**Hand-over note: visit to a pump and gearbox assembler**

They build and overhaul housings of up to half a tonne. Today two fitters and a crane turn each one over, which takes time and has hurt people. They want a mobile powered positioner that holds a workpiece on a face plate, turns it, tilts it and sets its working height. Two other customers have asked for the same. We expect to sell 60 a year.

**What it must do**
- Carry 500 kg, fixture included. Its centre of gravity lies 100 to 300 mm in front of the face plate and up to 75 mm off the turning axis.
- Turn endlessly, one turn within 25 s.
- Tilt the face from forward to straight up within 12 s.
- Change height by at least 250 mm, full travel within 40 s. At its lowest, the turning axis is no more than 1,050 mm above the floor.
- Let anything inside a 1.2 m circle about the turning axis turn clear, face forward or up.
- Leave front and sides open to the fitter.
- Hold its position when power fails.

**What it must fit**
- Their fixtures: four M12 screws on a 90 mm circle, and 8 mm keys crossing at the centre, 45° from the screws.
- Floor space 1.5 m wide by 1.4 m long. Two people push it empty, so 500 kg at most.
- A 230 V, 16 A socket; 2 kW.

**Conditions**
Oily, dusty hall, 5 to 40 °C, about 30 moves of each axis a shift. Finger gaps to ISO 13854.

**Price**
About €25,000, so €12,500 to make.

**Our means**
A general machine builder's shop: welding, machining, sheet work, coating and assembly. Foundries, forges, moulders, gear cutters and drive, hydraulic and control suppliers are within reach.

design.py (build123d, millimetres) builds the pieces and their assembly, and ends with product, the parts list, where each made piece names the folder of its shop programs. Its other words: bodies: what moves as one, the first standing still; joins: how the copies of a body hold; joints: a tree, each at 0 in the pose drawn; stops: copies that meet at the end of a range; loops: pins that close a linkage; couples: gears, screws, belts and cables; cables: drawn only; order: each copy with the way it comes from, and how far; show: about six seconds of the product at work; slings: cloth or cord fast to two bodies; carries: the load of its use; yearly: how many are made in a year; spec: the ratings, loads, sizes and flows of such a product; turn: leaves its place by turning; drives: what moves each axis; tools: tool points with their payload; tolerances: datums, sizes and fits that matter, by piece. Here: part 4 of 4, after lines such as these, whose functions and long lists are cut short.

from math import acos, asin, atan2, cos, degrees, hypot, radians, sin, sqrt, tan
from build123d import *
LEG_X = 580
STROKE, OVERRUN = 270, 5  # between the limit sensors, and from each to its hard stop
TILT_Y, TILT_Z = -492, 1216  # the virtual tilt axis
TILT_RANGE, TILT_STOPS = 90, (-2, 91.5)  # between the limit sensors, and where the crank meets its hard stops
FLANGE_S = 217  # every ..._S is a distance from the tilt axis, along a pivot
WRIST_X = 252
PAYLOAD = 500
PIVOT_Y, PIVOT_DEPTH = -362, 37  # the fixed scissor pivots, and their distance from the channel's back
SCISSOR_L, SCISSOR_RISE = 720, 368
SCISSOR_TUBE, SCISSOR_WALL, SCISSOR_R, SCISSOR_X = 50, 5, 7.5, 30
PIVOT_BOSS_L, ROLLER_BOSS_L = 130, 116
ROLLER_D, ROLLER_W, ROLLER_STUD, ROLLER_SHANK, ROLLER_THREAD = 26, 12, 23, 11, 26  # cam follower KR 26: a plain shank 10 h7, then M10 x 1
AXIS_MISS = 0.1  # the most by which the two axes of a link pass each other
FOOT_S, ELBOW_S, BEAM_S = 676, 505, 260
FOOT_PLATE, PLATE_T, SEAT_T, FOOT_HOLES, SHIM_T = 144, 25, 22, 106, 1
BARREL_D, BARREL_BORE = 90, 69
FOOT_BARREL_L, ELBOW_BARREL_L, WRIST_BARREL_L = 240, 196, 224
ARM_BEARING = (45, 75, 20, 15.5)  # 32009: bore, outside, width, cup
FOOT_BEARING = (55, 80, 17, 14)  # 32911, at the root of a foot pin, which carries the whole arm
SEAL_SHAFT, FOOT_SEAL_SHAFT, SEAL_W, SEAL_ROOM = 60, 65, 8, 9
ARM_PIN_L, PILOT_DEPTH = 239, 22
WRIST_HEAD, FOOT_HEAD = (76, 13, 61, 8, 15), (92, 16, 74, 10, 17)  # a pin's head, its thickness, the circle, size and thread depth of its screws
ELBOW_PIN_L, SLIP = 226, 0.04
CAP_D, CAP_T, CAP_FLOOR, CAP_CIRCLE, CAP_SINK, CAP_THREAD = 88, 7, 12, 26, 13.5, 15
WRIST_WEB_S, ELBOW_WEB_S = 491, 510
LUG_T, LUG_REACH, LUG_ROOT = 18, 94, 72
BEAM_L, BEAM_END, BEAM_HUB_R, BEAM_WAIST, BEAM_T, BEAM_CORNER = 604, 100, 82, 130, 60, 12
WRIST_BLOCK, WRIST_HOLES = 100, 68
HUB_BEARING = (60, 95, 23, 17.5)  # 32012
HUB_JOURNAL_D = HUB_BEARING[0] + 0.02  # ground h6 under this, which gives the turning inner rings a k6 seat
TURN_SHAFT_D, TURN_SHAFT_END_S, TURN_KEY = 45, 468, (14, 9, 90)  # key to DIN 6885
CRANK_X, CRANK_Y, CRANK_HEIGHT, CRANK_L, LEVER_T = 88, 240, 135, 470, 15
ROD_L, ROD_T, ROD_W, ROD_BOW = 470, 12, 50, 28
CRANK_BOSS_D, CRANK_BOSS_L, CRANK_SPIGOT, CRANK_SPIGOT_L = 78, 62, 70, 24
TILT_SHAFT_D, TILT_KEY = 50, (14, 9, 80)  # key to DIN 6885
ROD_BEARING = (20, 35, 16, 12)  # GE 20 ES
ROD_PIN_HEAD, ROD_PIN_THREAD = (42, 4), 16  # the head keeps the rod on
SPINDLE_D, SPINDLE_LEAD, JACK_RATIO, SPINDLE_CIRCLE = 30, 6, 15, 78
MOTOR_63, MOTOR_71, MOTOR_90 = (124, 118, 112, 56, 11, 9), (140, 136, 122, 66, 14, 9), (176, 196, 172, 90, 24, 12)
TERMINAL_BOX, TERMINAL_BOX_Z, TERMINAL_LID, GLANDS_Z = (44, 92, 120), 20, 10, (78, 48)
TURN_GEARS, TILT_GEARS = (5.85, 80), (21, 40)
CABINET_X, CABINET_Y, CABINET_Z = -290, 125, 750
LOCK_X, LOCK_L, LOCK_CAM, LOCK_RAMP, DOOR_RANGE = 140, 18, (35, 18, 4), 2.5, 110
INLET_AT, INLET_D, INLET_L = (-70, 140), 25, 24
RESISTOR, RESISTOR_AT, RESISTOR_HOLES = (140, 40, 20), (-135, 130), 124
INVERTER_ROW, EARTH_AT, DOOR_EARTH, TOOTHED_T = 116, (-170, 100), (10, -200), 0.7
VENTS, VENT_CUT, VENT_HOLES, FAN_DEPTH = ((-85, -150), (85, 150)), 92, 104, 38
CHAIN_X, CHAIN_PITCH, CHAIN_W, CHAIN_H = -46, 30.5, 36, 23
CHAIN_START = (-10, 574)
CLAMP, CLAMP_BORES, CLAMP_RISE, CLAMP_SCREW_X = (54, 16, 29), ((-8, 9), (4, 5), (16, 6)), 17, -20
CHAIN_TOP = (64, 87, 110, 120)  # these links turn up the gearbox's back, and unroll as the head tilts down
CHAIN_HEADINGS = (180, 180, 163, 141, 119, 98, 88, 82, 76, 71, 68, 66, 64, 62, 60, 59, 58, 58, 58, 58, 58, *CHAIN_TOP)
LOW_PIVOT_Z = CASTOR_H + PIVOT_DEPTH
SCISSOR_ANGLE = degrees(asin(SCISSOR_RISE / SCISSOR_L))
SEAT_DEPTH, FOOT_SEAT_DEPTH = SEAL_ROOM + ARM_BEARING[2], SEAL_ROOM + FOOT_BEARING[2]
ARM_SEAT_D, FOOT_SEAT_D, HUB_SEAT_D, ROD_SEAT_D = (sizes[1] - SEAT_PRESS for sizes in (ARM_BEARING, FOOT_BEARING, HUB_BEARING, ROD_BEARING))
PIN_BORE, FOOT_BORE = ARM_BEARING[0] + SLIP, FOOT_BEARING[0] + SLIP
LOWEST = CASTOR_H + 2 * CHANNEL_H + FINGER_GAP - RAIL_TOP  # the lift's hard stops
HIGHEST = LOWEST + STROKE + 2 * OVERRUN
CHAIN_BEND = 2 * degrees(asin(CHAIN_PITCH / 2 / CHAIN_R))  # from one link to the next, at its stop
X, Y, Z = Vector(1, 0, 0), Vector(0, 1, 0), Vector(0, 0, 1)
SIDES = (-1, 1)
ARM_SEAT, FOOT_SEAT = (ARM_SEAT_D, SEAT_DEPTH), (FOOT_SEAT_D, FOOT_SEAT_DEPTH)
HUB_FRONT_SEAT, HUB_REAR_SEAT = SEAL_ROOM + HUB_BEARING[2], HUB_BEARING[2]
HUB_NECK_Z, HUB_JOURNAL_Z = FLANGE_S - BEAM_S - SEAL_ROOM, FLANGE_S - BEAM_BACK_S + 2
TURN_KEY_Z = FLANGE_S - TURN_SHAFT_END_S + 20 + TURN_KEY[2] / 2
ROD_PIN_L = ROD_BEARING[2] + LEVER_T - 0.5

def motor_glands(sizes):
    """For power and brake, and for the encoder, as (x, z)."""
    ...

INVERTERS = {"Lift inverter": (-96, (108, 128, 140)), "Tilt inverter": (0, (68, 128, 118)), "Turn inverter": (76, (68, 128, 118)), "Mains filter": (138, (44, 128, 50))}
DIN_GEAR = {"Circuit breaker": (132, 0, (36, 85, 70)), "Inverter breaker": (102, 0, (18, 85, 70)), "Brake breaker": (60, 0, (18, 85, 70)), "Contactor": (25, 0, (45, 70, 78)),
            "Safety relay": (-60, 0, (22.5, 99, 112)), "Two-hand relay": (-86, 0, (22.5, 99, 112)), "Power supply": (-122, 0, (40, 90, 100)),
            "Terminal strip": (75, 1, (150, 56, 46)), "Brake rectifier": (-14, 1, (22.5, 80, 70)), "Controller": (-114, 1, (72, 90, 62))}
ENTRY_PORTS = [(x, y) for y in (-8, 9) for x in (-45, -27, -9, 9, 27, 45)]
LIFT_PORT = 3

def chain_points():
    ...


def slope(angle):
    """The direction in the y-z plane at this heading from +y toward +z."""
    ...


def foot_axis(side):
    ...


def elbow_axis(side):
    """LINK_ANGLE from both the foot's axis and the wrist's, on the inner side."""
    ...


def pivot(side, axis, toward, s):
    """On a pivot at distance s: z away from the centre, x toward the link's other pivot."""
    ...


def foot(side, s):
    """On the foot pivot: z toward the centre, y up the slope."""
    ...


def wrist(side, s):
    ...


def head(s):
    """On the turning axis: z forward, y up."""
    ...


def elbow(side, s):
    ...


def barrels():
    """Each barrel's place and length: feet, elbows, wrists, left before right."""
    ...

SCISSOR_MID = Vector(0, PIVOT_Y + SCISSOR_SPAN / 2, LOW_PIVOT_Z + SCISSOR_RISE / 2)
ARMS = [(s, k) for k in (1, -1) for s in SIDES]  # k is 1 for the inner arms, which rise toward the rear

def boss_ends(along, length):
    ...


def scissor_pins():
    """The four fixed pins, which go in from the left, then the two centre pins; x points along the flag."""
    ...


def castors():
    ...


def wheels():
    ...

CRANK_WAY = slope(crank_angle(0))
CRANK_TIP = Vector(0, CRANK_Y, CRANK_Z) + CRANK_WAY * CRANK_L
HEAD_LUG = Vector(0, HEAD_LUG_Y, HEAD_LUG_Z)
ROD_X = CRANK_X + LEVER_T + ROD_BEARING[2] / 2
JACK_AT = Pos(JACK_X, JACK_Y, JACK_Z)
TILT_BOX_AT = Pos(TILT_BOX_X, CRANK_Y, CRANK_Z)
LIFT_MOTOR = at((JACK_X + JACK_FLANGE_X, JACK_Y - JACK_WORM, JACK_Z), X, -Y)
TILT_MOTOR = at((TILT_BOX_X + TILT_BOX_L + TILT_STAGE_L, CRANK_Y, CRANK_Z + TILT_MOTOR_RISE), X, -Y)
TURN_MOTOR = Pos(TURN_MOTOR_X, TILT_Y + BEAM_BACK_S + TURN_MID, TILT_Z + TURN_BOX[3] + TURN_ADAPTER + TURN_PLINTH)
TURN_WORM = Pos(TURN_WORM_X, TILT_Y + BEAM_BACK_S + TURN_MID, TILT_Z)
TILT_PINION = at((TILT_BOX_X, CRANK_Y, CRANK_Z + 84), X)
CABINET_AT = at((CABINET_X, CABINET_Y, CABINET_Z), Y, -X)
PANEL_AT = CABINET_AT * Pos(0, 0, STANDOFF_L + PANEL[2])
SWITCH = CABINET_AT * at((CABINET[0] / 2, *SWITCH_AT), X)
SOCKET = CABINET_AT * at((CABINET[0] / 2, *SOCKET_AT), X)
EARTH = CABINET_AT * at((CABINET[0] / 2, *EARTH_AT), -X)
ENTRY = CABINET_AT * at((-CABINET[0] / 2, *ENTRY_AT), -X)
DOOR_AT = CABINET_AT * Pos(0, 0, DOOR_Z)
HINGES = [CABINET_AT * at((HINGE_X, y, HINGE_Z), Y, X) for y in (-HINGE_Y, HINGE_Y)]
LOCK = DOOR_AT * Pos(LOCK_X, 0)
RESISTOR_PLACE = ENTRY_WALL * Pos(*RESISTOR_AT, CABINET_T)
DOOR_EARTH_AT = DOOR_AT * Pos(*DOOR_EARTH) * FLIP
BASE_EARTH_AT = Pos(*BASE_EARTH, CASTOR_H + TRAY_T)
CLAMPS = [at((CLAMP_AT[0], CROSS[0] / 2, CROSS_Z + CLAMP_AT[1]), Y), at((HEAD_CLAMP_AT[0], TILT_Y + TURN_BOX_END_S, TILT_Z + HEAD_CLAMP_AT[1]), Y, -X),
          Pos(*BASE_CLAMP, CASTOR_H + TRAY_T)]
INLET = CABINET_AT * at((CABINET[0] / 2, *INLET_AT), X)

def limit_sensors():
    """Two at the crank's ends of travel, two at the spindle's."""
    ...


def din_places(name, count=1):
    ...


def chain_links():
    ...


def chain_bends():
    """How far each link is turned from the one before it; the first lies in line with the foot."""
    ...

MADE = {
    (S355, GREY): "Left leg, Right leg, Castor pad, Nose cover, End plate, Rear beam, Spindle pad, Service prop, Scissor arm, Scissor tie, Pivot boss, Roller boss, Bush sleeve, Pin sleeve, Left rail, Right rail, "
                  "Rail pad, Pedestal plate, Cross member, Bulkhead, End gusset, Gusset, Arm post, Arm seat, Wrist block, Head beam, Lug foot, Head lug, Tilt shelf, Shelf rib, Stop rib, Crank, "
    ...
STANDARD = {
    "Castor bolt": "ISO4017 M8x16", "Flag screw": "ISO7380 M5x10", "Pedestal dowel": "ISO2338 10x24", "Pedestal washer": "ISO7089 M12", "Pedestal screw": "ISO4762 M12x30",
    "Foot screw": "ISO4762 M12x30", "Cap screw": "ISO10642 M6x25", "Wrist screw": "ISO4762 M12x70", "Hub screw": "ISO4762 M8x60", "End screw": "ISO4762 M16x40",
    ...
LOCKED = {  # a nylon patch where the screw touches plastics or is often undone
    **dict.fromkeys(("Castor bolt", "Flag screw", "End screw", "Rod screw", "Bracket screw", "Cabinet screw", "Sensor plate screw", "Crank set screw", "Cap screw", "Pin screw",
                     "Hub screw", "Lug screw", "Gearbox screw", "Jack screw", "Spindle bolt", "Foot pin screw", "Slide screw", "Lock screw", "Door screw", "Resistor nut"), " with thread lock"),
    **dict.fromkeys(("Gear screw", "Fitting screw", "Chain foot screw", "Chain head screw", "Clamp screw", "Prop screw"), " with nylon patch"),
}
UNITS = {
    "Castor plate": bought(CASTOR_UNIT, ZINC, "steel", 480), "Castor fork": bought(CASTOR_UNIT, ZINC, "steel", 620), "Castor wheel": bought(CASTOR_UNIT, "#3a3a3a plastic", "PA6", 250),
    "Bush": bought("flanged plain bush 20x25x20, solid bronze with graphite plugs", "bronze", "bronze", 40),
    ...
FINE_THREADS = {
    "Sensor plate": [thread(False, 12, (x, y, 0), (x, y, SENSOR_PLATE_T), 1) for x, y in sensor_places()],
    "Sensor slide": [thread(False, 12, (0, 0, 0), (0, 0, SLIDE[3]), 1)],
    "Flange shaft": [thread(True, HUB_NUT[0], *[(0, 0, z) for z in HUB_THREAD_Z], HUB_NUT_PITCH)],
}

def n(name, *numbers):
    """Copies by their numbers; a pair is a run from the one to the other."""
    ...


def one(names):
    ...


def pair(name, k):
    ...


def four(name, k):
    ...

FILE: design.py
BOTH = ((1, -1, "left"), (2, 1, "right"))
LINKS = len(CHAIN_HEADINGS)
# With the flange up, the chain hangs in a loop, and the links at both its ends lie on their stops
CHAIN_HUNG = {f"chain {k}": way * int(CHAIN_BEND) - chain_bends()[k - 1] for way, links in ((1, (1, 2)), (-1, range(LINKS, LINKS - len(CHAIN_TOP), -1))) for k in links}
FIXED = {a: one(f"{a} motor, {a} brake, {a} encoder, {a} fan cowl") for a in ("Turn", "Tilt", "Lift")}
UPPER_ROW = one("Circuit breaker, Brake breaker, Safety relay, Two-hand relay, Power supply") + n("Inverter breaker", 1, 2) + n("Contactor", 1, 2)
LOWER_ROW = one("Terminal strip, Controller") + n("Brake rectifier", (1, 3))


def scissor_body(k):
    return n("Scissor arm", k) + n("Pivot boss", k) + n("Roller boss", k) + pair("Bush", k) + pair("Roller stud", k)


def bearings(k, *parts):
    """These parts at the first end of barrel k, and at its second."""
    ends = (("Foot", k), ("Arm", k)) if k < 3 else (("Arm", 2 * k - 3), ("Arm", 2 * k - 2))
    return [[f"{kind} {part}-{number}" for part in parts] for kind, number in ends]


def in_barrel(k):
    return sum(bearings(k, "bearing cup", "seal"), [])


bodies = {
    "base": one("Left leg"),
    "inner scissors": scissor_body(1) + scissor_body(2) + one("Scissor tie") + n("Bush sleeve", 1, 2) + n("Bush", (9, 12)),
    **{f"{side} outer scissor": scissor_body(k + 2) + n("Pin sleeve", k) + n("Centre pin", k) + n("Pin flag", k + 4) + n("Flag screw", k + 4) for k, _, side in BOTH},

    "carriage": one("Cross member, Left rail, Right rail, Tilt shelf, Shelf rib, Stop rib, Tilt gearbox, Sensor plate, Jack shelf, Cover tube, Cover cap, Jack gearbox, Cabinet bracket, Cabinet shell, Mounting panel, "
                    "Lift inverter, Tilt inverter, Turn inverter, Mains filter, Braking resistor, Main switch, Mains inlet, Inlet nut, Pendant socket, Socket nut, Cable entry, Earth stud, Earth nut, "
                    "Toothed washer, Chain foot, Cable clamp, Clamp screw") + FIXED["Tilt"] + FIXED["Lift"] + UPPER_ROW + LOWER_ROW
    + n("End plate", (3, 6)) + n("Track plate", (5, 8)) + n("Fixed pin", 3, 4) + n("Pin flag", 3, 4) + n("Flag screw", 3, 4) + n("Side shim", (5, 8))
    + [c for name, count in (("Rail pad", 2), ("Pedestal plate", 2), ("Pedestal dowel", 4), ("Pedestal washer", 8), ("Pedestal screw", 8), ("End gusset", 2), ("Gusset", 4), ("Arm post", 2), ("Arm seat", 2),
                             ("Foot shim", 2), ("Foot plate", 2), ("Foot screw", 8), ("Foot dowel", 4), ("Foot pin", 2), ("Foot pin screw", 16), ("Foot sleeve", 2), ("Foot bearing cone", 2), ("Arm bearing cone", 2),
                             ("Cap shim", 2), ("Pivot cap", 2), ("Cap screw", 8), ("Lifting eye", 2), ("Sensor slide", 2), ("Slide washer", 4), ("Slide screw", 4),
                             ("Gearbox screw", 4), ("Sensor plate screw", 4), ("Limit sensor", 4), ("Sensor nut", 4), ("Jack gusset", 2), ("Jack screw", 4), ("Bracket rib", 2), ("Bracket screw", 4),
                             ("Cabinet lid", 2), ("Hinge leaf", 2), ("Door nut", 4), ("Door screw", 4), ("Cabinet screw", 4), ("Panel standoff", 4), ("Panel screw", 4), ("DIN rail", 2), ("Gear screw", 12),
                             ("Fitting screw", 6), ("Chain foot screw", 2), ("Bulkhead", 2), ("Gearbox washer", 4), ("Cabinet nut", 4), ("Panel nut", 12), ("Fitting nut", 6),
                             ("Resistor stud", 2), ("Resistor nut", 2)) for c in n(name, (1, count))],
    "door": one("Cabinet door, Door gasket, Filter fan, Outlet filter, Lock housing") + n("Hinge flap", 1, 2) + n("Door nut", (5, 8)) + n("Door screw", (5, 8)) + n("Fitting nut", (7, 14)) + n("Fitting screw", (7, 14))
    + [f"{name}-2" for name in ("Socket nut", "Earth stud", "Earth nut", "Toothed washer")],
    "lock": one("Lock insert, Lock cam, Lock screw"),
    **{f"{side} lower link": [f"{name}-{k}" for name in ("Lower web", "Foot barrel", "Web cap", "Elbow pin")] + pair("Elbow lug", k) + pair("Elbow shim", k) + pair("Elbow cap", k) + in_barrel(k)
       + pair("Arm bearing cone", k + 1) + pair("Cap shim", k + 2) + n("Cap screw", (9 + 8 * k, 16 + 8 * k)) for k, _, side in BOTH},
    **{f"{side} upper link": [f"{name}-{k}" for name in ("Wrist web", "Elbow web", "Elbow barrel", "Wrist barrel")] + in_barrel(k + 2) + in_barrel(k + 4) for k, _, side in BOTH},
    "head": one("Head beam, Hub seal, Turn gearbox, Lug foot, Head lug, Chain head") + FIXED["Turn"] + n("Wrist block", 1, 2) + n("Arm pin", 1, 2) + n("Wrist collar", 1, 2) + n("Cap shim", 3, 4)
    + n("Arm bearing cone", (7, 10)) + n("Pivot cap", 3, 4) + n("Cap screw", (9, 16)) + n("Lifting eye", 3, 4) + n("Wrist screw", (1, 8)) + n("Hub screw", (1, 6)) + n("Hub bearing cup", 1, 2)
    + n("Pin screw", (1, 16)) + n("Lug screw", (1, 4)) + n("Chain head screw", 1, 2) + [f"{name}-2" for name in ("Rod pin", "Rod washer", "Rod screw", "Rod bearing ball", "Cable clamp", "Clamp screw")],
    "flange": one("Flange shaft, Hub nut, Turn key, Turn hollow shaft") + n("Hub bearing cone", 1, 2),
    "crank": one("Crank, Crank boss, Crank set screw, Tilt output shaft, Tilt key, End washer, End screw, Rod pin, Rod washer, Rod screw, Rod bearing ball"),
    "coupling rod": one("Coupling rod") + n("Rod bearing race", 1, 2),
    **{name.lower(): one(name) for name in ("Turn worm", "Turn rotor", "Tilt pinion shaft", "Tilt rotor", "Jack nut", "Main switch knob")},
    "lift rotor": one("Lift rotor, Jack worm"),
    **{f"{name.lower()} {k}": n(name, k) for name, count in (("Castor fork", 4), ("Castor wheel", 4), ("Roller", 8), ("Chain link", LINKS)) for k in range(1, count + 1)},
}

SCISSOR_OF = ["inner scissors"] * 4 + ["left outer scissor"] * 2 + ["right outer scissor"] * 2
ROLLERS = [(p * Pos(0, 0, ROLLER_W / 2)).position for p in boss_ends(SCISSOR_L / 2, ROLLER_BOSS_L)]


def hinge(name, on, moves, where, axis, **more):
    return {"name": name, "type": "hinge", "on": on, "moves": moves, "at": where, "axis": axis, **more}


joints = [
    # No slide carries the lift and no pin the tilt: the scissors guide the one and the six arm pivots the other
    {"name": "lift", "type": "slide", "on": "base", "moves": "carriage", "at": JACK_AT.position, "axis": Z, "range": [LOWEST, HIGHEST]},
    hinge("tilt", "carriage", "head", (0, TILT_Y, TILT_Z), -X, range=list(TILT_STOPS)),
    hinge("turn", "head", "flange", head(BEAM_S + BEAM_T / 2).position, -Y),
    hinge("inner scissors", "base", "inner scissors", (-LEG_X, PIVOT_Y, LOW_PIVOT_Z), X),
    *[hinge(f"{side} scissor", "inner scissors", f"{side} outer scissor", SCISSOR_MID + X * s * (LEG_X - SCISSOR_X), X) for _, s, side in BOTH],
    *[hinge(f"roller {k}", body, f"roller {k}", p, X) for k, (body, p) in enumerate(zip(SCISSOR_OF, ROLLERS), 1)],
    *[hinge(f"{side} foot", "carriage", f"{side} lower link", foot(s, FOOT_S - FOOT_BARREL_L / 2).position, foot_axis(s)) for _, s, side in BOTH],
    *[hinge(f"{side} elbow", f"{side} lower link", f"{side} upper link", elbow(s, ELBOW_S).position, elbow_axis(s)) for _, s, side in BOTH],
    hinge("crank", "carriage", "crank", TILT_BOX_AT.position, X),
    hinge("coupling rod", "crank", "coupling rod", CRANK_TIP + X * ROD_X, X),  # both its ends are spherical bearings that work as hinges
    hinge("turn worm", "head", "turn worm", TURN_WORM.position, Z),
    hinge("turn rotor", "head", "turn rotor", TURN_MOTOR.position + Z * 60, Z),
    hinge("tilt pinion", "carriage", "tilt pinion shaft", TILT_PINION.position + X * 60, X),
    hinge("tilt rotor", "carriage", "tilt rotor", TILT_MOTOR.position + X * 60, X),
    hinge("jack nut", "carriage", "jack nut", JACK_AT.position, Z),
    hinge("lift rotor", "carriage", "lift rotor", LIFT_MOTOR.position, X),
    hinge("main switch", "carriage", "main switch knob", SWITCH.position, X, range=[0, 90], holds_by=["Main switch-1", "Main switch knob-1"]),
    hinge("door", "carriage", "door", HINGES[0].position, -Z, range=[0, DOOR_RANGE], after={"lock": 90}, holds_by="hand"),
    hinge("lock", "door", "lock", LOCK.position, Y, range=[0, 90], holds_by=["Lock housing-1", "Lock insert-1"]),
    *[hinge(f"swivel {k}", "base", f"castor fork {k}", p.position - Z * 18, Z) for k, p in enumerate(castors(), 1)],
    *[hinge(f"wheel {k}", f"castor fork {k}", f"castor wheel {k}", p.position, p.z_axis.direction) for k, p in enumerate(wheels(), 1)],
    *[hinge(f"chain {k}", f"chain link {k - 1}" if k > 1 else "carriage", f"chain link {k}", p.position, X, range=[s * CHAIN_BEND - bend for s in SIDES], limp=True)
      for k, (p, bend) in enumerate(zip(chain_links(), chain_bends()), 1)],
]

loops = [
    *[{"between": [f"{side} outer scissor", "carriage"], "at": (s * LEG_X, PIVOT_Y, LOW_PIVOT_Z + SCISSOR_RISE), "axis": X} for _, s, side in BOTH],
    *[{"between": ["carriage" if k <= 4 else "base", f"roller {k}"], "type": "slot", "at": p, "axis": X, "along": Y} for k, p in enumerate(ROLLERS, 1)],
    *[{"between": [f"{side} upper link", "head"], "at": wrist(s, WRIST_WEB_S).position, "axis": Y} for _, s, side in BOTH],
    {"between": ["coupling rod", "head"], "at": HEAD_LUG + X * ROD_X, "axis": X},
    {"between": [f"chain link {LINKS}", "head"], "at": (CHAIN_X, *chain_points()[-1]), "axis": X},
]

couples = [
    {"follows": "turn worm", "drive": "turn", "ratio": TURN_GEARS[1], "between": ["Turn worm-1", "Turn hollow shaft-1"], "unit": True},
    {"follows": "turn rotor", "drive": "turn worm", "ratio": -TURN_GEARS[0], "between": ["Turn rotor-1", "Turn worm-1"], "unit": True},
    {"follows": "tilt pinion", "drive": "crank", "ratio": -TILT_GEARS[0], "between": ["Tilt pinion shaft-1", "Tilt output shaft-1"], "unit": True},
    {"follows": "tilt rotor", "drive": "tilt pinion", "ratio": -TILT_GEARS[1], "between": ["Tilt rotor-1", "Tilt pinion shaft-1"], "unit": True},
    {"follows": "jack nut", "drive": "lift", "ratio": 360 / SPINDLE_LEAD, "between": ["Jack nut-1", "Jack spindle-1"], "unit": True},
    {"follows": "lift rotor", "drive": "jack nut", "ratio": JACK_RATIO, "between": ["Jack worm-1", "Jack nut-1"], "unit": True},
]


def joined(how, *runs):
    """Each run is a copy and those that are joined to it."""
    return [[first, other, how] for first, others in runs for other in others]


joins = joined(  # MAG fillet welds, and TIG welds on the cabinet and the pins' flags
    "weld",
    *[(f"{side.title()} leg-1", pair("Castor pad", k) + n("Nose cover", k) + n("End plate", k) + pair("Track plate", k) + one("Rear beam")) for k, _, side in BOTH],
    *[(f"{side.title()} rail-1", n("Rail pad", k) + pair("End plate", k + 1) + pair("Track plate", k + 2)) for k, _, side in BOTH],
    ("Rear beam-1", one("Spindle pad")), ("Scissor tie-1", n("Scissor arm", 1, 2)),
    *[(f"Scissor arm-{k}", n("Pivot boss", k) + n("Roller boss", k) + (n("Bush sleeve", k) if k < 3 else n("Pin sleeve", k - 2))) for k in range(1, 5)],
    *[(f"Pin flag-{k}", [pin]) for k, pin in enumerate(n("Fixed pin", (1, 4)) + n("Centre pin", 1, 2), 1)],
    ("Cross member-1", n("Bulkhead", 1, 2) + n("Pedestal plate", 1, 2) + n("End gusset", 1, 2) + n("Gusset", (1, 4)) + n("Arm post", 1, 2) + n("Jack gusset", 1, 2) + one("Shelf rib, Stop rib, Jack shelf")),
    *[(f"Pedestal plate-{k}", n("End gusset", k) + pair("Gusset", k)) for k in (1, 2)],
    *[(f"Arm post-{k}", n("Arm seat", k)) for k in (1, 2)],
    ("Tilt shelf-1", one("Shelf rib, Stop rib")), ("Jack shelf-1", n("Jack gusset", 1, 2) + one("Cover tube")), ("Cover tube-1", one("Cover cap")),
    *[(f"Lower web-{k}", n("Foot barrel", k) + n("Web cap", k) + pair("Elbow lug", k)) for k in (1, 2)],
    *[(f"Wrist web-{k}", n("Wrist barrel", k) + n("Elbow web", k)) for k in (1, 2)],
    *[(f"Elbow web-{k}", n("Elbow barrel", k)) for k in (1, 2)],
    ("Lug foot-1", one("Head lug")), ("Crank-1", one("Crank boss")), ("Cabinet bracket-1", n("Bracket rib", 1, 2)), ("Cabinet shell-1", n("Cabinet lid", 1, 2)),
) + joined(
    "press",
    *[(f"Pivot boss-{k}", pair("Bush", k)) for k in range(1, 5)], *[(f"Bush sleeve-{k}", pair("Bush", k + 4)) for k in (1, 2)],
    *[(f"{plate}-{k}", pair("Pedestal dowel", k)) for plate in ("Rail pad", "Pedestal plate") for k in (1, 2)],
    *[(f"{plate}-{k}", pair("Foot dowel", k)) for plate in ("Arm seat", "Foot plate") for k in (1, 2)],
    *[(tube, in_barrel(k)) for k, tube in enumerate(n("Foot barrel", 1, 2) + n("Elbow barrel", 1, 2) + n("Wrist barrel", 1, 2), 1)],
    ("Head beam-1", n("Hub bearing cup", 1, 2) + one("Hub seal")), ("Coupling rod-1", n("Rod bearing race", 1, 2)),
    ("Flange shaft-1", one("Turn key") + n("Hub bearing cone", 1, 2)), ("Tilt output shaft-1", one("Tilt key")), ("Cabinet shell-1", n("Door nut", (1, 4)) + n("Cabinet nut", (1, 4)) + n("Panel standoff", (1, 4)) + n("Fitting nut", (1, 6)) + n("Earth stud", 1) + n("Resistor stud", 1, 2)),
    ("Cabinet door-1", n("Door nut", (5, 8)) + n("Fitting nut", (7, 14)) + n("Earth stud", 2)), ("Mounting panel-1", n("Panel nut", (1, 12))),
) + joined(
    "snap",  # the sprung catches in the feet of the control gear
    ("DIN rail-1", UPPER_ROW), ("DIN rail-2", LOWER_ROW),
) + joined("glue", ("Cabinet door-1", one("Door gasket")))


def put(names, way=None, travel=60):
    return {"put": [names] if isinstance(names, str) else names, **({} if way is None else {"from": Vector(way), "travel": travel})}


def group(name, steps, way=None, travel=60):
    return [{"group": name, "steps": steps}, put("@" + name, way, travel)]


def inside(names, *moves):
    """Fitted through the cabinet's open front."""
    return {"put": names, "path": [*moves, Y * 230]}


def along(place):
    return place.z_axis.direction


def leg_steps(k, side):
    return [put(f"{side.title()} leg-1"), put(pair("Castor pad", k), Z, 80), put(pair("Track plate", k), Z, 80), put(n("End plate", k), Y), put(n("Nose cover", k), Z)]


def scissor_steps(k):
    s, inner = ARMS[k - 1]
    way = slope(inner * SCISSOR_ANGLE)
    return [put(n("Scissor arm", k)), put(n("Bush sleeve", k) if k < 3 else n("Pin sleeve", k - 2), X, 70), put(n("Pivot boss", k), -way), put(n("Roller boss", k), way)]


def both_ways(names, way, travel=40):
    return [put(name, way * turn, travel) for name, turn in zip(names, (1, -1))]


def pin_steps(k):
    pin, way = (n("Fixed pin", (1, 4)) + n("Centre pin", 1, 2))[k - 1], -along(scissor_pins()[k - 1])
    return [*group(f"flagged pin {k}", [put(pin), put(n("Pin flag", k), way, 10)], way, 160), put(n("Flag screw", k), way, 15)]


def roller_steps(k):
    return [put([f"Roller stud-{r}", f"Roller-{r}"], X * ARMS[k - 1][0] * turn, 45) for r, turn in ((2 * k - 1, 1), (2 * k, -1))]


def barrel_steps(k):
    way = along(barrels()[k - 1][0])
    return both_ways(bearings(k, "bearing cup", "bearing cone"), -way) + both_ways(bearings(k, "seal"), -way, 15)


def arm_steps(k, s, side):
    up, e = -foot_axis(s), elbow_axis(s)
    out, lower = elbow(s, 0).x_axis.direction, pivot(s, e, Y, 0).x_axis.direction
    return [
        put(n("Foot shim", k), up, 20),
        *group(f"{side} foot", [put(n("Foot plate", k)), put(n("Foot pin", k), -up, 280), put(n("Foot pin screw", (8 * k - 7, 8 * k)), -up, 35), put(n("Lifting eye", k), foot(s, 0).y_axis.direction, 25)], up, 40),
        put(four("Foot screw", k), up, 50), put(n("Foot sleeve", k), up, 245),
        *group(f"{side} lower link", [put(n("Lower web", k)), put(n("Web cap", k), -out, 15), put(n("Foot barrel", k), out), *both_ways(pair("Elbow lug", k), -e, 10), *barrel_steps(k)], up, 245),
        put(n("Cap shim", k), up, 15), put(n("Pivot cap", k), up, 20), put(four("Cap screw", k), up, 30),
        *group(f"{side} upper link", [put(n("Elbow barrel", k)), put(n("Elbow web", k), lower), put(n("Wrist web", k), Z), put(n("Wrist barrel", k), Z), *barrel_steps(k + 2), *barrel_steps(k + 4)], -out, 100),
        put(n("Elbow pin", k), -e, 250), *both_ways(pair("Cap shim", k + 2), -e, 15), *both_ways(pair("Elbow shim", k), -e, 10), *both_ways(pair("Elbow cap", k), -e),
        put(four("Cap screw", 3 + 2 * k), -e, 30), put(four("Cap screw", 4 + 2 * k), e, 30),
        *group(f"{side} wrist", [put(n("Wrist block", k)), put(n("Arm pin", k), -Y, 280), put(n("Pin screw", (8 * k - 7, 8 * k)), -Y, 30), put(n("Wrist collar", k), Y, 245)], -Y, 250),
        put(n("Cap shim", k + 2), Y, 15), put(n("Pivot cap", k + 2), Y, 20), put(four("Cap screw", k + 2), Y, 30),
    ]


order = [
    *group("base", [*leg_steps(1, "left"), put("Rear beam-1", X), put("Spindle pad-1", X, 610), *group("right leg", leg_steps(2, "right"), X)]),
    *[put([f"Castor {part}-{k}" for part in ("plate", "fork", "wheel")], -Z, 20) for k in range(1, 5)],
    *[{"put": [bolt for k in range(4) for bolt in pair("Castor bolt", 2 * k + row)], "path": [-Z * 17, X * s * 90]} for row, s, _ in BOTH],
    put("Toothed washer-3", Z, 10), put("Earth screw-1", Z, 12), put("Cable clamp-3", Z, 30), put("Clamp screw-3", Z, 40),
    put(n("Service prop", 1, 2), Z), put(n("Prop screw", 1, 2), Z, 25),
    *group("scissors", [
        put("Scissor tie-1"), *[step for k, s, side in BOTH for step in group(f"{side} inner arm", scissor_steps(k), X * s)],
        *[step for k, s, _ in BOTH for step in both_ways(pair("Bush", k), X * s) + both_ways(pair("Bush", k + 4), X * s)],
        *[step for k, s, side in BOTH for step in group(f"{side} outer arm", scissor_steps(k + 2) + both_ways(pair("Bush", k + 2), X * s), X * s, 160) + pin_steps(k + 4)],
    ], Z, 100),
    put(n("Side shim", (1, 4)), Z, 50), *pin_steps(1), *pin_steps(2), *roller_steps(3), *roller_steps(4),
    *[step for k, _, side in BOTH for step in group(f"{side} rail", [put(f"{side.title()} rail-1"), put(pair("Track plate", k + 2), -Z, 80), *both_ways(pair("End plate", k + 1), -Y), put(n("Rail pad", k), Z)], Z, 100)
      + [put(pair("Side shim", k + 2), -Z, 50)] + pin_steps(k + 2) + roller_steps(k)],
    *group("cross member", [
        put("Cross member-1"), *both_ways(n("Bulkhead", 1, 2), -X, 130), put(n("Pedestal plate", 1, 2), -Z), *both_ways(n("End gusset", 1, 2), -X), put(n("Gusset", (1, 4)), Z, 110), put(n("Arm post", 1, 2), Z),
        *[put(n("Arm seat", k), -foot_axis(s)) for k, s, _ in BOTH], put("Jack shelf-1", Y), put("Cover tube-1", Z), put("Cover cap-1", Z), put(n("Jack gusset", 1, 2), Z, 80),
        put(one("Shelf rib, Stop rib"), Z), put("Tilt shelf-1", Z), put("Cable clamp-1", Y, 30), put("Clamp screw-1", Y, 40),
        put(one("Jack gearbox, Jack nut, Jack worm, Jack spindle, Jack seat, Jack foot, Bellows, Lift rotor") + FIXED["Lift"], -Z, 200), put(n("Jack screw", (1, 4)), Z, 40),
        put(n("Sensor slide", 1, 2), Y, 10), put(n("Slide washer", (1, 4)), Y, 10), put(n("Slide screw", (1, 4)), Y, 15), put(n("Limit sensor", 3, 4), Y, 20), put(n("Sensor nut", 3, 4), Y, 50),
    ], Z, 100),
    put(n("Pedestal washer", (1, 8)), Z, 10), put(n("Pedestal screw", (1, 8)), Z, 35), put(n("Pedestal dowel", (1, 4)), Z, 30), put(n("Spindle bolt", (1, 4)), -Z, 35),
    *arm_steps(*BOTH[0]), *arm_steps(*BOTH[1]),
    *group("head", [
        # A sleeve through the open rear seat backs the front cone while the shaft is pressed in; the rear cone stops short, and the nut draws it home
        put("Head beam-1"), put(["Hub bearing cup-1", "Hub bearing cone-1"], -Y), put("Hub seal-1", -Y), put("Flange shaft-1", -Y, 250),
        put(["Hub bearing cup-2", "Hub bearing cone-2"], Y, 180), put("Hub nut-1", Y, 160), put("Turn key-1", X, 15),
        put(one("Turn gearbox, Turn hollow shaft, Turn worm, Turn rotor") + FIXED["Turn"], Y, 160), put(n("Hub screw", (1, 6)), -Y, 80),
        *group("head lug", [put("Lug foot-1"), put("Head lug-1", -Z)], -Z), put(n("Lug screw", (1, 4)), -Z, 35), put(n("Lifting eye", 3, 4), -Y, 30),
        put("Cable clamp-2", Y, 30), put("Clamp screw-2", Y, 40),
    ], -Y, 300),
    put(n("Wrist screw", (1, 8)), -Y, 90), *[put(pair("Foot dowel", k), -foot_axis(s), 45) for k, s, _ in BOTH],
    *group("tilt drive", [
        put(one("Tilt gearbox, Tilt output shaft, Tilt pinion shaft, Tilt rotor") + FIXED["Tilt"]), put("Tilt key-1", CRANK_WAY, 15), put("Sensor plate-1", -X, 100),
        put(n("Sensor plate screw", (1, 4)), -X, 20), put(n("Limit sensor", 1, 2), -X, 50), put(n("Sensor nut", 1, 2), X, 40),
        *group("crank", [put("Crank-1"), put("Crank boss-1", -X)], -X, 90), put("End washer-1", -X, 10), put("End screw-1", -X, 45), put("Crank set screw-1", CRANK_WAY, 20),
    ], Y, 300),
    *[{"put": n(name, k, k + 2), "path": [Z * 35, Y * s * 70]} for name in ("Gearbox washer", "Gearbox screw") for k, s, _ in BOTH],
    *group("coupling rod", [put("Coupling rod-1"), *[put([f"Rod bearing race-{k}", f"Rod bearing ball-{k}"], X, 20) for k in (1, 2)]], X, 20),
    put(n("Rod pin", 1, 2), X, 35), put(n("Rod washer", 1, 2), -X, 10), put(n("Rod screw", 1, 2), -X, 20),
    *group("cabinet bracket", [put("Cabinet bracket-1"), put(n("Bracket rib", 1, 2), -Y, 120)], Y, 200), put(n("Bracket screw", (1, 4)), Z, 15),
    *group("cabinet", [
        put("Cabinet shell-1"), *[inside(pair("Cabinet nut", k), Y * 10, X * s * 30) for k, s, _ in BOTH], inside(n("Fitting nut", 1, 2), X * 40), inside(n("Fitting nut", (3, 6)), -X * 40), inside(n("Door nut", (1, 4)), -X * 40),
        put(n("Resistor stud", 1, 2), X, 15), *both_ways(n("Cabinet lid", 1, 2), -Z), put(n("Panel standoff", (1, 4)), -Y, 20),
        put("Earth stud-1", -X, 20), inside(["Toothed washer-1"], X * 30), inside(["Earth nut-1"], X * 30), put("Cable entry-1", X, 10), put(n("Fitting screw", (3, 6)), X, 15),
        inside(["Braking resistor-1"], -X * 40), inside(n("Resistor nut", 1, 2), -X * 40),
        *group("control gear", [
            put("Mounting panel-1"), put(n("Panel nut", (1, 12)), -Y, 10), put(n("DIN rail", 1, 2), Y, 10), put(one("Lift inverter, Tilt inverter, Turn inverter, Mains filter"), Y, 10),
            put(n("Gear screw", (1, 12)), Y, 12), put(UPPER_ROW + LOWER_ROW, Y, 10),
        ], Y, 220),
        put(n("Panel screw", (1, 4)), Y, 15), put("Pendant socket-1", -X, 30), inside(["Socket nut-1"], X * 45), put("Mains inlet-1", -X, 30), inside(["Inlet nut-1"], X * 45),
        put(one("Main switch, Main switch knob"), -X, 70), put(n("Fitting screw", 1, 2), -X, 20),
        {"group": "door", "steps": [
            put("Cabinet door-1"), put(n("Fitting nut", (7, 14)) + n("Door nut", (5, 8)), -Y, 10), put("Earth stud-2", Y, 20), put("Toothed washer-2", -Y, 20), put("Earth nut-2", -Y, 20), put("Door gasket-1", -Y, 10),
            put(one("Filter fan, Outlet filter"), Y, 50), put(n("Fitting screw", (7, 14)), Y, 15),
            put(one("Lock housing, Lock insert"), Y, 30), put("Socket nut-2", -Y, 25), put("Lock cam-1", -Y, 25), put("Lock screw-1", -Y, 15),
        ]},
        {"put": ["@door"], "path": [X * 11, Y * 60]},
        *[put(n("Hinge leaf", k) + n("Hinge flap", k), (X + Y).normalized(), 20) for k in (1, 2)], put(n("Door screw", (1, 4)), X, 12), put(n("Door screw", (5, 8)), Y, 12),
    ], Y, 250),
    put(n("Cabinet screw", (1, 4)), -Y, 20),
    put("Chain foot-1", -Z, 20), put(n("Chain foot screw", 1, 2), -Z, 45), put("Chain head-1", Y, 20), put(n("Chain head screw", 1, 2), Y, 80),
    # The links are clicked together round the cables
    *[{"put": [link], "in_place": "opened"} for link in n("Chain link", (1, LINKS))],
]


def on(body, *points):
    return [[body, Vector(p), Vector(way).normalized()] for p, way in points]


def mouth(place, x, y, z, way):
    return (place * Pos(x, y, z)).position, along(place) * way


def terminal(name, row=1, x=0, k=0):
    """A terminal of the control gear: on an inverter's ledge, or in the upper (1) or lower (-1) row of a case on the rail."""
    if name in INVERTERS:
        middle, (_, h, depth) = INVERTERS[name]
        return (PANEL_AT * Pos(middle + x, INVERTER_ROW - h / 2 + 11, depth - 16)).position
    _, h, depth = DIN_GEAR[name][2]
    return (din_places(name, k + 1)[k] * Pos(x, row * 3 * h / 8, depth - 18)).position


def arch(a, b, depth):
    """The point that lifts a wire clear of the control gear between two terminals."""
    middle = (a + b) / 2
    return Vector(middle.X, CABINET_Y + depth, middle.Z), Vector(b.X - a.X, 0, b.Z - a.Z)


def wire(a, b, d=5, depth=175, finish="grey plastic", leaves=Y):
    return {"d": d, "finish": finish, "through": on("carriage", (a, leaves), arch(a + leaves * 40, b, depth), (b, -Y))}


def lead(d, port, start, *rest):
    """From a terminal through a grommet of the entry plate, then on along the machine."""
    inner, outer = (mouth(ENTRY, *ENTRY_PORTS[port], z, 1) for z in (-8, 14))
    turn = Vector(inner[0].X - 3.6 * d, CABINET_Y + 100, inner[0].Z)
    inner_run = on("carriage", (start, Y), arch(start, turn, 184), (turn, -Y), inner, outer)
    return {"d": d, "finish": "black rubber", "through": inner_run + [p for run in rest for p in run]}


def to_motor(body, place, sizes, k):
    x, z = motor_glands(sizes)[k]
    return on(body, *[((place * Pos(x, y, z)).position, -place.y_axis.direction) for y in (TERMINAL_BOX[1] / 2 + 20, TERMINAL_BOX[1] / 2 - 6)])


def to_sensor(k):
    return on("carriage", mouth(limit_sensors()[k], 0, 0, 46, -1))


def clamped(body, k, bore, way):
    """Through a bore of a cable clamp, in that direction."""
    middle = (CLAMPS[k] * Pos(CLAMP_BORES[bore][0], 0, CLAMP_RISE)).position
    return on(body, *[(middle + way * reach, way) for reach in (-14, 14)])


def turn_run(k):
    """Down behind the cross member, through the chain and up the back of the gearbox."""
    x, shift = CHAIN_X + (-4, 6)[k], 12 * k
    chain = [p for i, place in enumerate(chain_links(), 1) for p in on(f"chain link {i}", ((place * Pos(CHAIN_PITCH / 2, 0, x - CHAIN_X)).position, place.x_axis.direction))]
    return (clamped("carriage", 0, k, -Z) + on("carriage", ((52 + shift, 116, 575), -Z), ((5, 112 - shift, 522), -X), ((x, 62, 568), -Y), ((x, 20, CHAIN_START[1]), -Y)) + chain
            + on("head", ((x - 8 - shift, 12 + shift, 1250), (-0.3 - 0.3 * k, -0.15, 1))) + clamped("head", 1, k, Z) + on("head", ((-120, 42 - 2 * shift, 1464 - 2 * shift), Z)) + to_motor("head", TURN_MOTOR, MOTOR_71, k))


def tilt_run(k):
    z = 742 + 14 * k
    return on("carriage", ((10, 185, z), X), ((58, 330, z), Y), ((140, 385, z), X), ((400, 385, z), X)) + to_motor("carriage", TILT_MOTOR, MOTOR_63, k)


def lift_run(k):
    x = 50 + 14 * k
    return on("carriage", ((0, 202 - 4 * k, 735 + 14 * k), X), ((x, 262, 690), -Z), ((x, 305, 540), -Z), ((x + 58 - 24 * k, 310, 462 + 10 * k), X)) + to_motor("carriage", LIFT_MOTOR, MOTOR_90, k)


def to_door(a, b, d, finish, y):
    """In a loop past the hinges."""
    loop = on("carriage", (a, Y), ((CABINET_AT * Pos(-110, y, 120)).position, X)) + on("door", ((DOOR_AT * Pos(-125, y, -62)).position, -X), (b, Y))
    return {"d": d, "finish": finish, "through": loop}


SWITCH_BACK = [mouth(SWITCH, 0, y, -60, -1)[0] for y in (-10, 10)]
INLET_BACK = [mouth(INLET, x, 0, -INLET_L, -1)[0] for x in (3, -5)]
EARTH_TOP, GREEN_YELLOW = mouth(EARTH, 0, 0, 16, 1)[0], "green yellow plastic"
AXES = ("Turn", "Tilt", "Lift")

# Rails: 230 V 16 A from the inlet in the cabinet's wall, through main switch, C16 breaker and filter; 24 V 2.5 A from the fused power supply.
# Drives: 230 V through both contactors and the terminal strip to the lift's inverter, and through a C6 breaker each to the other two.
# Motors: each has its inverter and one screened cable, 4 G 1.5 + 2 x 0.75 mm2 (12 across) for the lift and 7 G 0.75 mm2 (9 across) for tilt and turn.
# Brakes: two cores of that cable, from the motor's brake rectifier, which its inverter switches; the three rectifiers hang on the C2 breaker.
# Braking: the load drives the tilt down with 150 W for 10 s; the tilt inverter's chopper puts that into the resistor, whose thermal switch goes to the controller.
# Encoders: one screened cable each, to the encoder input of that motor's inverter.
# Limit sensors: 24 V, three cores each, to the terminal strip and on to the limit inputs of the tilt and lift inverters.
# Commands: the pendant's six direction buttons go through the socket to the controller, which gives each inverter its run, direction and speed over RS-485.
# Two-hand buttons: through the socket to their own relay; letting go makes the controller ramp down, and 0.3 s later opens the three safe-torque-off inputs. The mains stays on.
# Emergency stop: through the socket to the safety relay, on two channels; it drops both contactors, and with them the brakes.
# Fans: each motor has one on its shaft; the cabinet's takes 24 V from the terminal strip.
# Earth: from the inlet to the cabinet's stud, on to the terminal strip, and from there to the door, each inverter and motor, and the base; only that bond crosses the lift's stroke.
# The pendant and the mains lead plug in from outside; the wires between two devices are drawn as one cable
cables = [
    lead(MOTOR_90[5], LIFT_PORT, terminal("Lift inverter", x=-20), lift_run(0)), lead(5, 6, terminal("Lift inverter", x=-40), lift_run(1)),
    lead(MOTOR_63[5], 1, terminal("Tilt inverter", x=-8), tilt_run(0)), lead(5, 7, terminal("Tilt inverter", x=-22), tilt_run(1)),
    lead(MOTOR_71[5], 8, terminal("Turn inverter", x=-8), on("carriage", ((-20, 135, 752), (1, -0.4, -0.3))), turn_run(0)),
    lead(5, 9, terminal("Turn inverter", x=-22), on("carriage", ((-10, 135, 775), (1, -0.4, -0.3))), turn_run(1)),
    lead(4, 11, terminal("Terminal strip", 1, -67.5), on("carriage", ((-20, 122, 800), X), ((110, 105, 745), X), ((190, 105, 795), (0.5, 0, 1)), ((212, 112, 880), Z), ((205, 190, 975), Y), ((196, 285, 962), Y)), to_sensor(0)),
    lead(4, 10, terminal("Terminal strip", 1, -60), on("carriage", ((-30, 128, 786), X), ((110, 92, 736), X), ((186, 98, 766), Z)), to_sensor(1)),
    lead(4, 0, terminal("Terminal strip", 1, -52.5), on("carriage", ((-72, 230, 722), Y), ((-50, 345, 700), -Z)), to_sensor(2)),
    lead(4, 5, terminal("Terminal strip", 1, -45), on("carriage", ((-72, 230, 825), Y), ((-50, 345, 870), Z)), to_sensor(3)),
    # Mains
    {"d": 7, "finish": "grey plastic", "through": on("carriage", (INLET_BACK[0], X), ((-385, 305, 790), Z), ((-372, 292, 890), (-0.3, -0.3, 1)), (SWITCH_BACK[0], -X))},
    wire(SWITCH_BACK[1], terminal("Circuit breaker"), 7, 186, leaves=X), wire(terminal("Circuit breaker", -1), terminal("Mains filter", x=8), 7, 120),
    wire(terminal("Mains filter", x=-8), terminal("Contactor", 1, 7.5), 7, 125), wire(terminal("Contactor", -1, 7.5), terminal("Contactor", -1, 7.5, 1), 7, 110),
    wire(terminal("Contactor", -1, -7.5, 1), terminal("Terminal strip", 1, 0), 7, 130), wire(terminal("Terminal strip", 1, 7.5), terminal("Lift inverter", x=22), 7, 176),
    *[wire(terminal("Terminal strip", 1, x), terminal("Inverter breaker", -1, 0, k), 6, 110) for k, x in enumerate((37.5, 22.5))],
    *[wire(terminal("Inverter breaker", 1, 0, k), terminal(f"{axis} inverter", x=22), 6, 160 + 8 * k) for k, axis in enumerate(AXES[:2])],
    # Brakes and the braking resistor
    wire(terminal("Terminal strip", 1, 15), terminal("Brake breaker", -1), 5, 105),
    *[wire(terminal("Brake breaker", 1), terminal("Brake rectifier", -1, 0, k), 4, 130 + 8 * k) for k in range(3)],
    *[wire(terminal("Brake rectifier", 1, 0, k), terminal(f"{axis} inverter", x=4), 4, 190) for k, axis in enumerate(AXES)],
    *[wire((RESISTOR_PLACE * Pos(RESISTOR[0] / 2 - 18, y, RESISTOR[2] / 2)).position, end, 4, 170, leaves=Z) for y, end in ((8, terminal("Tilt inverter", x=-27.5)), (-8, terminal("Controller", 1, -30)))],
    # 24 V
    wire(terminal("Circuit breaker", -1, 7.5), terminal("Power supply", -1), 5, 150), wire(terminal("Power supply", -1, -7.5), terminal("Terminal strip", 1, -30), 4, 135),
    wire(terminal("Power supply", 1), terminal("Safety relay", 1), 4, 140), wire(terminal("Power supply", 1, 7.5), terminal("Two-hand relay", 1, -7.5), 4, 135),
    wire(terminal("Power supply", -1, -15), terminal("Controller", 1, -22.5), 4, 125),
    *[wire(terminal("Terminal strip", 1, x), terminal(f"{axis} inverter", x=12), 5, 196) for axis, x in zip(AXES, (-7.5, -15, -22.5))],
    *[to_door(terminal("Terminal strip", -1, x), (DOOR_AT * Pos(VENTS[0][0] + 40, VENTS[0][1] + y, -FAN_DEPTH)).position, 2, f"{colour} plastic", VENTS[0][1] + y)
      for x, y, colour in ((-22.5, -40, "red"), (-15, -35, "blue"))],
    # Commands and the stop circuits
    *[wire(mouth(SOCKET, x, 0, -24, -1)[0], end, 5, 170, leaves=X) for x, end in ((6, terminal("Safety relay", -1)), (0, terminal("Two-hand relay", -1)), (-6, terminal("Controller", 1, 0)))],
    *[wire(terminal("Safety relay", 1, 7.5), terminal("Contactor", 1, -7.5, k), 4, 140) for k in (0, 1)],
    *[wire(terminal("Two-hand relay", 1, 7.5), terminal(f"{axis} inverter", x=-1), 3, 182) for axis in AXES],
    wire(terminal("Two-hand relay", -1, -7.5), terminal("Controller", 1, -7.5), 3, 135),
    *[wire(terminal("Controller", 1, x), terminal(f"{axis} inverter", x=28), 4, 186) for axis, x in zip(AXES, (30, 22.5, 15))],
    # Earth
    {"d": 4, "finish": GREEN_YELLOW, "through": on("carriage", (INLET_BACK[1], X), ((-425, 245, 628), -Z), (EARTH_TOP, -X))},
    wire(EARTH_TOP, terminal("Terminal strip", -1, 67.5), 4, 110, GREEN_YELLOW, X),
    to_door(terminal("Terminal strip", -1, 52.5), mouth(DOOR_EARTH_AT, 0, 0, 16, 1)[0], 4, GREEN_YELLOW, DOOR_EARTH[1]),
    lead(6, 2, terminal("Terminal strip", -1, 60), on("carriage", ((10, 178, 716), X)), clamped("carriage", 0, 2, -Z), on("carriage", ((68, 128, 520), -Z)),
         on("base", ((64, 250, 185), (0, 1, -1))), clamped("base", 2, 2, Y), on("base", ((102, 342, 166), X), mouth(BASE_EARTH_AT, 0, 0, 3, -1))),
]


def fitted(datums, *fits):
    """Each fit is a point on the skin of a round face, and its ISO band."""
    return {"general": "ISO 2768-mK", "datums": datums, "features": [{"at": where, "size": band, "ra": 0.8} for where, band in fits]}


def fitted_barrel(length, first=ARM_SEAT):
    """Its seats lie in line, and aim at the link's other pivot."""
    sizes = fitted([(BARREL_D / 2 - 3, 0, 0), (first[0] / 2, 0, first[1] / 2)], ((first[0] / 2, 0, first[1] / 2), "H7"), ((ARM_SEAT_D / 2, 0, length - SEAT_DEPTH / 2), "H7"))
    sizes["features"][1]["position"] = AXIS_MISS / 2
    return sizes


def faced(sizes, *points):
    """With plane faces that lie true to the first datum."""
    sizes["features"] += [{"at": where, "place": AXIS_MISS / 2} for where in points]
    return sizes


def journal(d, z, band="h6"):
    return (d / 2, 0, z), band

tolerances = {
    "Foot barrel": fitted_barrel(FOOT_BARREL_L, FOOT_SEAT), "Elbow barrel": fitted_barrel(ELBOW_BARREL_L), "Wrist barrel": fitted_barrel(WRIST_BARREL_L),
    "Head beam": fitted([(0, BEAM_END * 3 / 4, 0), (HUB_SEAT_D / 2, 0, HUB_REAR_SEAT / 2)], *[journal(HUB_SEAT_D, z, "H7") for z in (HUB_REAR_SEAT / 2, BEAM_T - HUB_FRONT_SEAT / 2)],
                        *[((s * WRIST_X + WRIST_HEAD[0] / 2, 0, PILOT_DEPTH / 2), "H7") for s in SIDES]),
    "Foot pin": fitted([(FOOT_HEAD[0] / 2 - 2, 0, -PLATE_T), (FOOT_BEARING[0] / 2, 0, PLATE_T)], journal(FOOT_BEARING[0], PLATE_T), journal(ARM_BEARING[0], ARM_PIN_L - 10)),
    "Arm pin": fitted([(WRIST_HEAD[0] / 2 - 2, 0, -PLATE_T), (ARM_BEARING[0] / 2, 0, ARM_PIN_L / 2)], journal(ARM_BEARING[0], ARM_PIN_L / 2), journal(WRIST_HEAD[0] - SLIP, -PLATE_T - 5, "h7")),
    "Elbow pin": fitted([(0, 0, 0), (ARM_BEARING[0] / 2, 0, ELBOW_PIN_L / 2)], journal(ARM_BEARING[0], ELBOW_PIN_L / 2)),
    "Arm seat": faced(fitted([(FOOT_HOLES / 2, 0, SEAT_T)]), (-FOOT_HOLES / 2, 0, SEAT_T)),
    "Foot plate": faced(fitted([(FOOT_HOLES / 2, 0, 0), (FOOT_BORE / 2, 0, PLATE_T / 2)], journal(FOOT_BORE, PLATE_T / 2, "H7")), (FOOT_HOLES / 2, 0, PLATE_T)),
    "Wrist block": faced(fitted([(0, WRIST_BLOCK / 2 - 5, 0), (PIN_BORE / 2, 0, PLATE_T / 2)], journal(PIN_BORE, PLATE_T / 2, "H7")), (0, WRIST_BLOCK / 2 - 5, PLATE_T)),
    "Elbow lug": fitted([(LUG_REACH / 2, 0, LUG_T), (SEAL_SHAFT / 2, 0, LUG_T / 2)], journal(SEAL_SHAFT, LUG_T / 2, "H7")),
    **{name: fitted([(CAP_D / 2 - 5, 0, -CAP_T), (PIN_BORE / 2, 0, -CAP_FLOOR - 2)], journal(PIN_BORE, -CAP_FLOOR - 2, "H7"), journal(SEAL_SHAFT - SLIP, -CAP_T - 4, "h7")) for name in ("Pivot cap", "Elbow cap")},
    "Flange shaft": fitted([(HUB_BEARING[0] / 2 + 3, 0, HUB_NECK_Z), (HUB_JOURNAL_D / 2, 0, HUB_NECK_Z - 10)], journal(HUB_JOURNAL_D, HUB_NECK_Z - 10),
                           ((-(TURN_SHAFT_D - SLIP) / 2, 0, TURN_KEY_Z), "h7")),
    "Crank boss": fitted([(0, CRANK_BOSS_D / 2 - 5, 0), (-TILT_SHAFT_D / 2, 0, CRANK_BOSS_L / 2)], ((-TILT_SHAFT_D / 2, 0, CRANK_BOSS_L / 2), "H7")),
    "Crank": fitted([(CRANK_L / 2, 0, 0)], ((CRANK_L + ROD_BEARING[0] / 2, 0, LEVER_T / 2), "H7")),
    "Head lug": fitted([(0, ROD_BEARING[0], 0)], journal(ROD_BEARING[0], LEVER_T / 2, "H7")),
    "Coupling rod": fitted([(ROD_L / 2, ROD_BOW, 0)], *[((x + ROD_SEAT_D / 2, 0, ROD_T / 2), "H7") for x in (0, ROD_L)]),
    "Rod pin": fitted([(ROD_PIN_HEAD[0] / 2 - 3, 0, 0)], journal(ROD_BEARING[0] - 0.02, ROD_PIN_L / 2, "h7")),
    "together": [["Rail pad", "Pedestal plate"], ["Arm seat", "Foot plate"]],
}

product = {
    "name": "Mobile turn-and-tilt workpiece positioner with scissor lift",
    "yearly": 60,
    "pieces": {
        **{name: {"folder": name.lower().replace(" ", "_"), "material": material, "finish": finish, **({"threads": FINE_THREADS[name]} if name in FINE_THREADS else {})}
           for (material, finish), names in MADE.items() for name in names.split(", ")},
        **{name: {"bought": size + LOCKED.get(name, "")} for name, size in STANDARD.items()},
        **UNITS,
    },
    "bodies": bodies,
    "joins": joins,
    "joints": joints,
    "loops": loops,
    "couples": couples,
    "stops": [*[{"joint": "lift", "at": end, "between": ["Jack spindle-1", "Jack gearbox-1"]} for end in (LOWEST, HIGHEST)],
              *[{"joint": "tilt", "at": end, "between": ["Crank-1", "Stop rib-1"]} for end in TILT_STOPS]],
    "slings": [["Bellows-1", "base", "carriage"]],
    "drives": [
        {"joint": "lift", "by": ["Lift motor-1", "Lift rotor-1"], "rated": 20000, "peak": 25000, "speed": 9.2, "brake": True},
        {"joint": "tilt", "by": ["Tilt motor-1", "Tilt rotor-1"], "rated": 1280, "peak": 2300, "speed": 10, "brake": True},
        {"joint": "turn", "by": ["Turn motor-1", "Turn rotor-1"], "rated": 480, "peak": 860, "speed": 18, "brake": True},
    ],
    "tools": [{"on": "Flange shaft-1", "at": head(FLANGE_S).position, "payload_kg": PAYLOAD}],  # the load's centre belongs near the tilt axis
    "carries": [{"on": ["Flange shaft-1"], "newtons": round(9.81 * PAYLOAD)}],
    "cables": cables,
    "order": order,
    "show": [{"move": {"turn": 180}, "seconds": 1.2}, {"move": {"tilt": TILT_RANGE, "lift": LOWEST + OVERRUN, **CHAIN_HUNG}, "seconds": 2}, {"move": {"turn": 360}, "seconds": 1},
             {"move": {"tilt": 0, "lift": 0, **dict.fromkeys(CHAIN_HUNG, 0)}, "seconds": 2}],
    "tolerances": tolerances,
    "spec": {"size": [1315, 1210, None], "grams": 403000, "volts": 230, "watts": 2000},
}
